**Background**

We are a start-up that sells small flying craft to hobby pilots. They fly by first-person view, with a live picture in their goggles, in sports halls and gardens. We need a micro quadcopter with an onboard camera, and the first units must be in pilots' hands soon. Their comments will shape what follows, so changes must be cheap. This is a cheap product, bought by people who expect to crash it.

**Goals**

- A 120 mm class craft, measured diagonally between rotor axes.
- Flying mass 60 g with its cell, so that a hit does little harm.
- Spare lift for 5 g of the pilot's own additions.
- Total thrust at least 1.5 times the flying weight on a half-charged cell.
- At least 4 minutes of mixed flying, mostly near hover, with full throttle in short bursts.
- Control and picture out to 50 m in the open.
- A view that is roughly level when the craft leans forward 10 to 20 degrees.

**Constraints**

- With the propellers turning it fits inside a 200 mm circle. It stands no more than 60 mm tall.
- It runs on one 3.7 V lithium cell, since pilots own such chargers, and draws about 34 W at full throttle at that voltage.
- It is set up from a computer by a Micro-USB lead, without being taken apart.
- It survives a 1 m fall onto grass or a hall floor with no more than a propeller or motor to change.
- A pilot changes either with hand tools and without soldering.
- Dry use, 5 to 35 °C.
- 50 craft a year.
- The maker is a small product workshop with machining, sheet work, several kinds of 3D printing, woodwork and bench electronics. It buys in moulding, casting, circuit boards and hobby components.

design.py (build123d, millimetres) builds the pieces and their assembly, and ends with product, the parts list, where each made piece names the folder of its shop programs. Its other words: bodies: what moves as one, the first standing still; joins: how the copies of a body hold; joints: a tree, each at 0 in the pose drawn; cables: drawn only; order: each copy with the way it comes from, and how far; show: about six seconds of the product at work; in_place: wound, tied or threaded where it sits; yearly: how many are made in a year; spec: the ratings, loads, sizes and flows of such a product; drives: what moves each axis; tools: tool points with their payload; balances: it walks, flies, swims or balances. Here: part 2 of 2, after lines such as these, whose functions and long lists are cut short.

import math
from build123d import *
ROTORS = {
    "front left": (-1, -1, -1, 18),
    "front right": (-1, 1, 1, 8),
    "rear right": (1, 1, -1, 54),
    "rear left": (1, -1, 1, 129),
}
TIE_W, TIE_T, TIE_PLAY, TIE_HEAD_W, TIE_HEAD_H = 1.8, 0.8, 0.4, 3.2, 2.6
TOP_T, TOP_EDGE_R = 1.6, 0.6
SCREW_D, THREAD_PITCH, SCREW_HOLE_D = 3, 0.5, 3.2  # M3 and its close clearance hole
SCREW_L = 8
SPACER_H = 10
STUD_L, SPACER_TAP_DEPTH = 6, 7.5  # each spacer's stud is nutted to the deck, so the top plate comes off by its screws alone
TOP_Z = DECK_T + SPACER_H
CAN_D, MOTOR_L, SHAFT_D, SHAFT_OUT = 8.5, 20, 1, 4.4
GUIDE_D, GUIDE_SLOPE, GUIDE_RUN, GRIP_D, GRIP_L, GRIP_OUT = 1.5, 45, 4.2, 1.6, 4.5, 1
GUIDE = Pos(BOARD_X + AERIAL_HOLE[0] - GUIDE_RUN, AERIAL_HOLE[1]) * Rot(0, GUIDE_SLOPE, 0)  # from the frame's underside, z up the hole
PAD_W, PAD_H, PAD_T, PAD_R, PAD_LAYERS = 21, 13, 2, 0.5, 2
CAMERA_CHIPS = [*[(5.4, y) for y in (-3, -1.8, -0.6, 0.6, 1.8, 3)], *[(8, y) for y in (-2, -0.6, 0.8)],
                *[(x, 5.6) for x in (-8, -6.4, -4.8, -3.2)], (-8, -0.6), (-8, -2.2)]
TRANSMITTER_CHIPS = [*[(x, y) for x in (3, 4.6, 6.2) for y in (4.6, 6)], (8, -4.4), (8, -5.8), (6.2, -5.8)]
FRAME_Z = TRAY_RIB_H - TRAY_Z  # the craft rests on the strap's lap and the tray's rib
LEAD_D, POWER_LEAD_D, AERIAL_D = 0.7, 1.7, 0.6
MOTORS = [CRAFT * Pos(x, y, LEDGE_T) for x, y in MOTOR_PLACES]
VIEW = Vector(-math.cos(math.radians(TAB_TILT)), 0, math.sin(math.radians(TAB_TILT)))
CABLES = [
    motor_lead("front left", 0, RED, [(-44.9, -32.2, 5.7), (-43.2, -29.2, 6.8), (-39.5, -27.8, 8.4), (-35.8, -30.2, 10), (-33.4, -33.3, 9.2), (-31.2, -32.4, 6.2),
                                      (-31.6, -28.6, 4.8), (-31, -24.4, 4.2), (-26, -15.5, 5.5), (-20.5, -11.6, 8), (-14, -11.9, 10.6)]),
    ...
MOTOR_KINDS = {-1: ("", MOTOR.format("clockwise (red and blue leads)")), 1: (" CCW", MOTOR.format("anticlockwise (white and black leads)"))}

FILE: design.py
# material, finish, grams
MOTOR_PARTS = {
    "can": ("steel DC01", "nickel", 1.5), "cap": ("PA6", "black plastic", 0.1), "brush": ("phosphor bronze", "brass", 0.01),
    "sleeve": ("brass C360", "brass", 0.35), "bush": ("sintered bronze", "bronze", 0.03), "magnet": ("neodymium", "nickel", 2.2),
    "shaft": ("stainless steel 420", "steel", 0.14), "commutator": ("PA6-GF30", "dark grey plastic", 0.06), "winding": ("copper", "copper", 0.6),
}
VIDEO = "600TVL camera with 5.8 GHz 25 mW transmitter, 3.3 to 5 V, 0.25 A"
CELL_SOCKET = "keyed socket A30, 2 poles, 15 A"
FRAME_BLUE, ORANGE = "#1462c4 plastic", "#f0701c plastic"
NYLON = {"material": "PA6", "finish": "black plastic"}
WHITE_NYLON = {"material": "PA6", "finish": "white plastic"}
PROPELLERS = ["Front propeller CW-1", "Front propeller CCW-1", "Rear propeller CW-1", "Rear propeller CCW-1"]


def copies(name, count, first=1):
    return [f"{name}-{k}" for k in range(first, first + count)]


def motor_parts(name, *parts):
    """Those parts' copies in that rotor's motor, which has two brushes and two bushes."""
    hand = ROTORS[name][2]
    before = [other for other in ROTORS if ROTORS[other][2] == hand].index(name)
    counts = {part: 2 if part in ("brush", "bush") else 1 for part in parts}
    return [copy for part, count in counts.items() for copy in copies(f"Motor {part}{MOTOR_KINDS[hand][0]}", count, before * count + 1)]


def spin(*turns):
    """Each rotor's angle after so many turns in its own direction."""
    return {name: 360 * count * rotor[2] for (name, rotor), count in zip(ROTORS.items(), turns)}


VIDEO_UNIT = ["Transmitter board-1", *copies("Pin header", 2), "Camera board-1", *copies("Video chip part", len(CAMERA_CHIPS) + len(TRANSMITTER_CHIPS)),
              "Video capacitor-1", "Lens holder-1", "Lens-1", "Lens glass-1", "Antenna-1"]
NUMBERED = list(enumerate(ROTORS, 1))
UP, DOWN = [0, 0, 1], [0, 0, -1]
SOCKETS = [*copies("Motor socket", 4), "Video socket-1"]

product = {
    "name": "Micro FPV quadcopter",
    "yearly": 50,
    "pieces": {
        "Frame": {"folder": "frame", "material": "PC", "finish": FRAME_BLUE},
        "Top plate": {"folder": "top_plate", "material": "ABS", "finish": FRAME_BLUE},
        "Tray": {"folder": "tray", "material": "PC", "finish": FRAME_BLUE},
        "Flight controller": {"folder": "flight_controller", "material": "FR4", "finish": "black plastic"},
        "Controller pad": {"folder": "controller_pad", "material": "foam", "finish": "dark grey plastic"},
        "Camera pad": {"folder": "camera_pad", "material": "foam", "finish": "#e4e6e0 plastic"},
        "Cell pad": {"folder": "cell_pad", "material": "foam", "finish": "dark grey plastic"},
        "Screw": {"bought": f"ISO7045 M3x{SCREW_L}", **NYLON},
        "Nut": {"bought": "ISO4032 M3", **NYLON},
        "Spacer": {"bought": f"nylon hexagon spacer M3 x {SPACER_H} + {STUD_L}, male and female", **NYLON,
                   "threads": [{"male": False, "d": SCREW_D, "pitch": THREAD_PITCH, "from": [0, 0, SPACER_H], "to": [0, 0, SPACER_H - SPACER_TAP_DEPTH]},
                               {"male": True, "d": SCREW_D, "pitch": THREAD_PITCH, "from": [0, 0, 0], "to": [0, 0, -STUD_L]}]},
        **{f"Motor {part}{ending}": {"bought": motor, "material": material, "finish": finish, "grams": grams}
           for ending, motor in MOTOR_KINDS.values() for part, (material, finish, grams) in MOTOR_PARTS.items()},
        "Motor socket": {"bought": "PicoBlade socket 53048-0210, 2 poles, 2.5 A", **WHITE_NYLON, "grams": 0.07},
        "Motor plug": {"bought": "PicoBlade plug 51021-0200, 2 poles, 2.5 A", **WHITE_NYLON, "grams": 0.04},
        "Video socket": {"bought": "PicoBlade socket 53048-0310, 3 poles, 2 A", **WHITE_NYLON, "grams": 0.09},
        "Video plug": {"bought": "PicoBlade plug 51021-0300, 3 poles, 2 A", **WHITE_NYLON, "grams": 0.05},
        "Front propeller CW": {"bought": "propeller 56 mm, clockwise, for a 1 mm shaft", "material": "PP", "finish": ORANGE},
        "Front propeller CCW": {"bought": "propeller 56 mm, anticlockwise, for a 1 mm shaft", "material": "PP", "finish": ORANGE},
        "Rear propeller CW": {"bought": "black propeller 56 mm, clockwise, for a 1 mm shaft", "material": "PP", "finish": "black plastic"},
        "Rear propeller CCW": {"bought": "black propeller 56 mm, anticlockwise, for a 1 mm shaft", "material": "PP", "finish": "black plastic"},
        "Transmitter board": {"bought": VIDEO, "material": "FR4", "finish": "black plastic", "grams": 1.1},
        "Pin header": {"bought": VIDEO, "material": "PA6-GF30", "finish": "black plastic", "grams": 0.1},
        "Camera board": {"bought": VIDEO, "material": "FR4", "finish": "black plastic", "grams": 0.7},
        "Video chip part": {"bought": VIDEO, "material": "ceramic", "finish": "nickel", "grams": 0.002},
        "Video capacitor": {"bought": VIDEO, "material": "resin", "finish": "#c8a060 plastic", "grams": 0.06},
        "Lens holder": {"bought": VIDEO, "material": "PC", "finish": "black plastic", "grams": 0.15},
        "Lens": {"bought": VIDEO, "material": "PC", "finish": "black plastic", "grams": 0.9},
        "Lens glass": {"bought": VIDEO, "material": "glass", "finish": "#30343c plastic", "grams": 0.06},
        "Antenna": {"bought": VIDEO, "material": "brass C260", "finish": "brass", "grams": 0.7},
        "Cell": {"bought": "lithium-polymer battery 752540, 3.7 V 500 mAh 50C, with 25 A protection board", "finish": "aluminium", "grams": 15},
        "Strap": {"bought": "hook-and-loop strap 12 x 100", "material": "fabric", "finish": "black plastic", "grams": 0.5},
        "Battery plug": {"bought": "keyed battery plug A30, 2 poles, 15 A", **WHITE_NYLON, "grams": 0.15},
        "Cell socket": {"bought": CELL_SOCKET, **WHITE_NYLON, "grams": 0.15},
        "Cell contact": {"bought": CELL_SOCKET, "material": "brass C360", "finish": "brass", "grams": 0.02},
        "Aerial sleeve": {"bought": f"silicone sleeve {GRIP_D} x {AERIAL_D} x {GRIP_L}", "material": "silicone", "finish": "black rubber"},
        "Lead tie": {"bought": f"cable tie {TIE_W} x 60", **NYLON},
        "Wire band": {"bought": "elastic band 10 x 2.2", "material": "silicone", "finish": "clear"},
        "Splice sleeve": {"bought": "heat-shrink sleeve 1.6 x 11", "material": "PVC", "finish": "#282a30 plastic"},
    },
    "bodies": {"frame": ["Frame-1"], **{f"{name} rotor": [*motor_parts(name, "shaft", "commutator", "winding"), PROPELLERS[n - 1]] for n, name in NUMBERED}},
    "joins": [
        *[[*motor_parts(name, "can"), "Frame-1", "press"] for name in ROTORS],
        *[[PROPELLERS[n - 1], *motor_parts(name, "shaft"), "press"] for n, name in NUMBERED],
        # The pads are self-adhesive foam tape, the cell's pad on one side only
        *[[strip, other, "glue"] for strip in copies("Controller pad", 2) for other in ("Frame-1", "Flight controller-1")],
        ["Camera pad-1", "Frame-1", "glue"], ["Camera pad-2", "Camera pad-1", "glue"], ["Camera pad-2", "Transmitter board-1", "glue"], ["Cell pad-1", "Frame-1", "glue"],
        # The strap closes on itself by hook and loop, and the band grips by its stretch
        ["Strap-1", "Cell-1", "tie"], ["Strap-1", "Tray-1", "tie"], ["Strap-1", "Frame-1", "tie"],
        *[["Wire band-1", other, "tie"] for other in ("Frame-1", *copies("Splice sleeve", 2))],
        ["Lead tie-1", "Frame-1", "tie"], ["Aerial sleeve-1", "Frame-1", "press"],
        *[[socket, "Flight controller-1", "solder"] for socket in SOCKETS],
        *[[pin, "Cell-1", "solder"] for pin in copies("Cell contact", 2)],  # to the output pads of its protection board
        # The plugs are held by their friction locks and pulled out by hand
        *[[socket.replace("socket", "plug"), socket, "press"] for socket in SOCKETS],
    ],
    "joints": [{"name": name, "type": "hinge", "on": "frame", "moves": f"{name} rotor", "at": list((MOTORS[n - 1] * Pos(0, 0, MOTOR_L)).position), "axis": UP} for n, name in NUMBERED],
    # Direct drive, 0.64 mN m an ampere, behind 0.63 ohm of winding, plug, switch and shunt and 0.05 ohm of cell and lead. Hover at 68 g with
    # the wires takes 0.85 mN m at 21,600 rpm. Full throttle gives 1.3 mN m and 0.27 N at 27,500 rpm on a half-charged cell (1.6 times the weight),
    # and on a full one, at the current limit, 1.5 mN m and 0.31 N at 29,400 rpm (1.9 times the weight). Each motor turns one way only.
    "drives": [{"joint": name, "by": motor_parts(name, "can", "winding"), "rated": 0.0012, "peak": 0.0015, "speed": 29400 * 6, "brake": False} for name in ROTORS],
    "tools": [{"on": "Top plate-1", "at": [0, 0, FRAME_Z + TOP_Z + TOP_T], "payload_kg": 0.005}],  # spare lift; it has no carrier of its own
    "balances": True,
    "cables": CABLES,
    "order": [
        {"put": ["Frame-1"]},
        {"put": copies("Spacer", 4), "from": UP, "travel": 20},
        {"put": copies("Nut", 4), "from": DOWN, "travel": 10},
        *[{"put": motor_parts(name, *MOTOR_PARTS), "from": UP, "travel": 12} for name in ROTORS],
        # The rear left motor's leads are spliced on the bench, and come with it
        *[{"put": [splice], "from": UP, "travel": 10} for splice in reversed(copies("Splice sleeve", 2))],
        {"put": ["Wire band-1"], "in_place": "tied"},  # stretched over the motor and its cup
        {"put": ["Cell pad-1"], "from": DOWN, "travel": 10},
        {"put": ["Strap-1"], "in_place": "threaded"},
        {"put": copies("Controller pad", 2), "from": UP, "travel": 20},
        # Sockets, battery lead and aerial are soldered into the loose board, with both its sides free; nothing is soldered on the frame
        {"group": "controller", "steps": [{"put": ["Flight controller-1"]}, {"put": SOCKETS, "from": UP, "travel": 10}]},
        {"put": ["@controller", "Battery plug-1"], "from": UP, "travel": 20},
        {"put": ["Lead tie-1"], "in_place": "tied"},
        {"put": ["Aerial sleeve-1"], "from": list(-Plane(GUIDE).z_dir), "travel": 10},
        *[{"put": [f"Motor plug-{n}"], "from": [0, ROTORS[name][1], 0], "travel": 12} for n, name in NUMBERED],
        *[{"put": [layer], "from": list(VIEW), "travel": 15} for layer in copies("Camera pad", PAD_LAYERS)],
        {"put": VIDEO_UNIT, "from": list(VIEW), "travel": 25},  # it comes with its supply lead and plug
        {"put": ["Video plug-1"], "from": [0, 1, 0], "travel": 12},
        {"put": ["Top plate-1"], "from": [1, 0, 1], "travel": 15},  # from behind, under the antenna's lobe
        {"put": copies("Screw", 4), "from": UP, "travel": 15},
        {"put": PROPELLERS, "from": UP, "travel": 10},
        {"group": "pack", "steps": [{"put": ["Cell-1"]}, {"put": ["Cell socket-1", *copies("Cell contact", 2)], "from": [1, 0, 0], "travel": 8}]},
        {"put": ["Tray-1"], "from": [1, 0, 0], "travel": 45},  # into the strap's loop, under the cell's place
        {"put": ["@pack"], "from": [1, 0, 0], "travel": 45},
    ],
    "show": [
        {"light": True, "seconds": 0.4},
        {"move": spin(1, 1, 1, 1), "seconds": 1, "steady": True},
        {"move": spin(5, 5, 5, 5), "seconds": 1.4, "steady": True},
        {"move": spin(7, 7, 9, 9), "seconds": 1.1, "steady": True},
        {"move": spin(11, 9, 11, 13), "seconds": 1.1, "steady": True},
        {"move": spin(15, 11, 15, 15), "seconds": 1.1, "steady": True},
    ],
    "spec": {"grams": 68, "volts": 3.7, "watts": 34,  # flying mass with the cell, against the 60 wished for; full throttle
             "loads": [{"on": propeller, "newtons": 0.33, "way": UP} for propeller in PROPELLERS]},
}
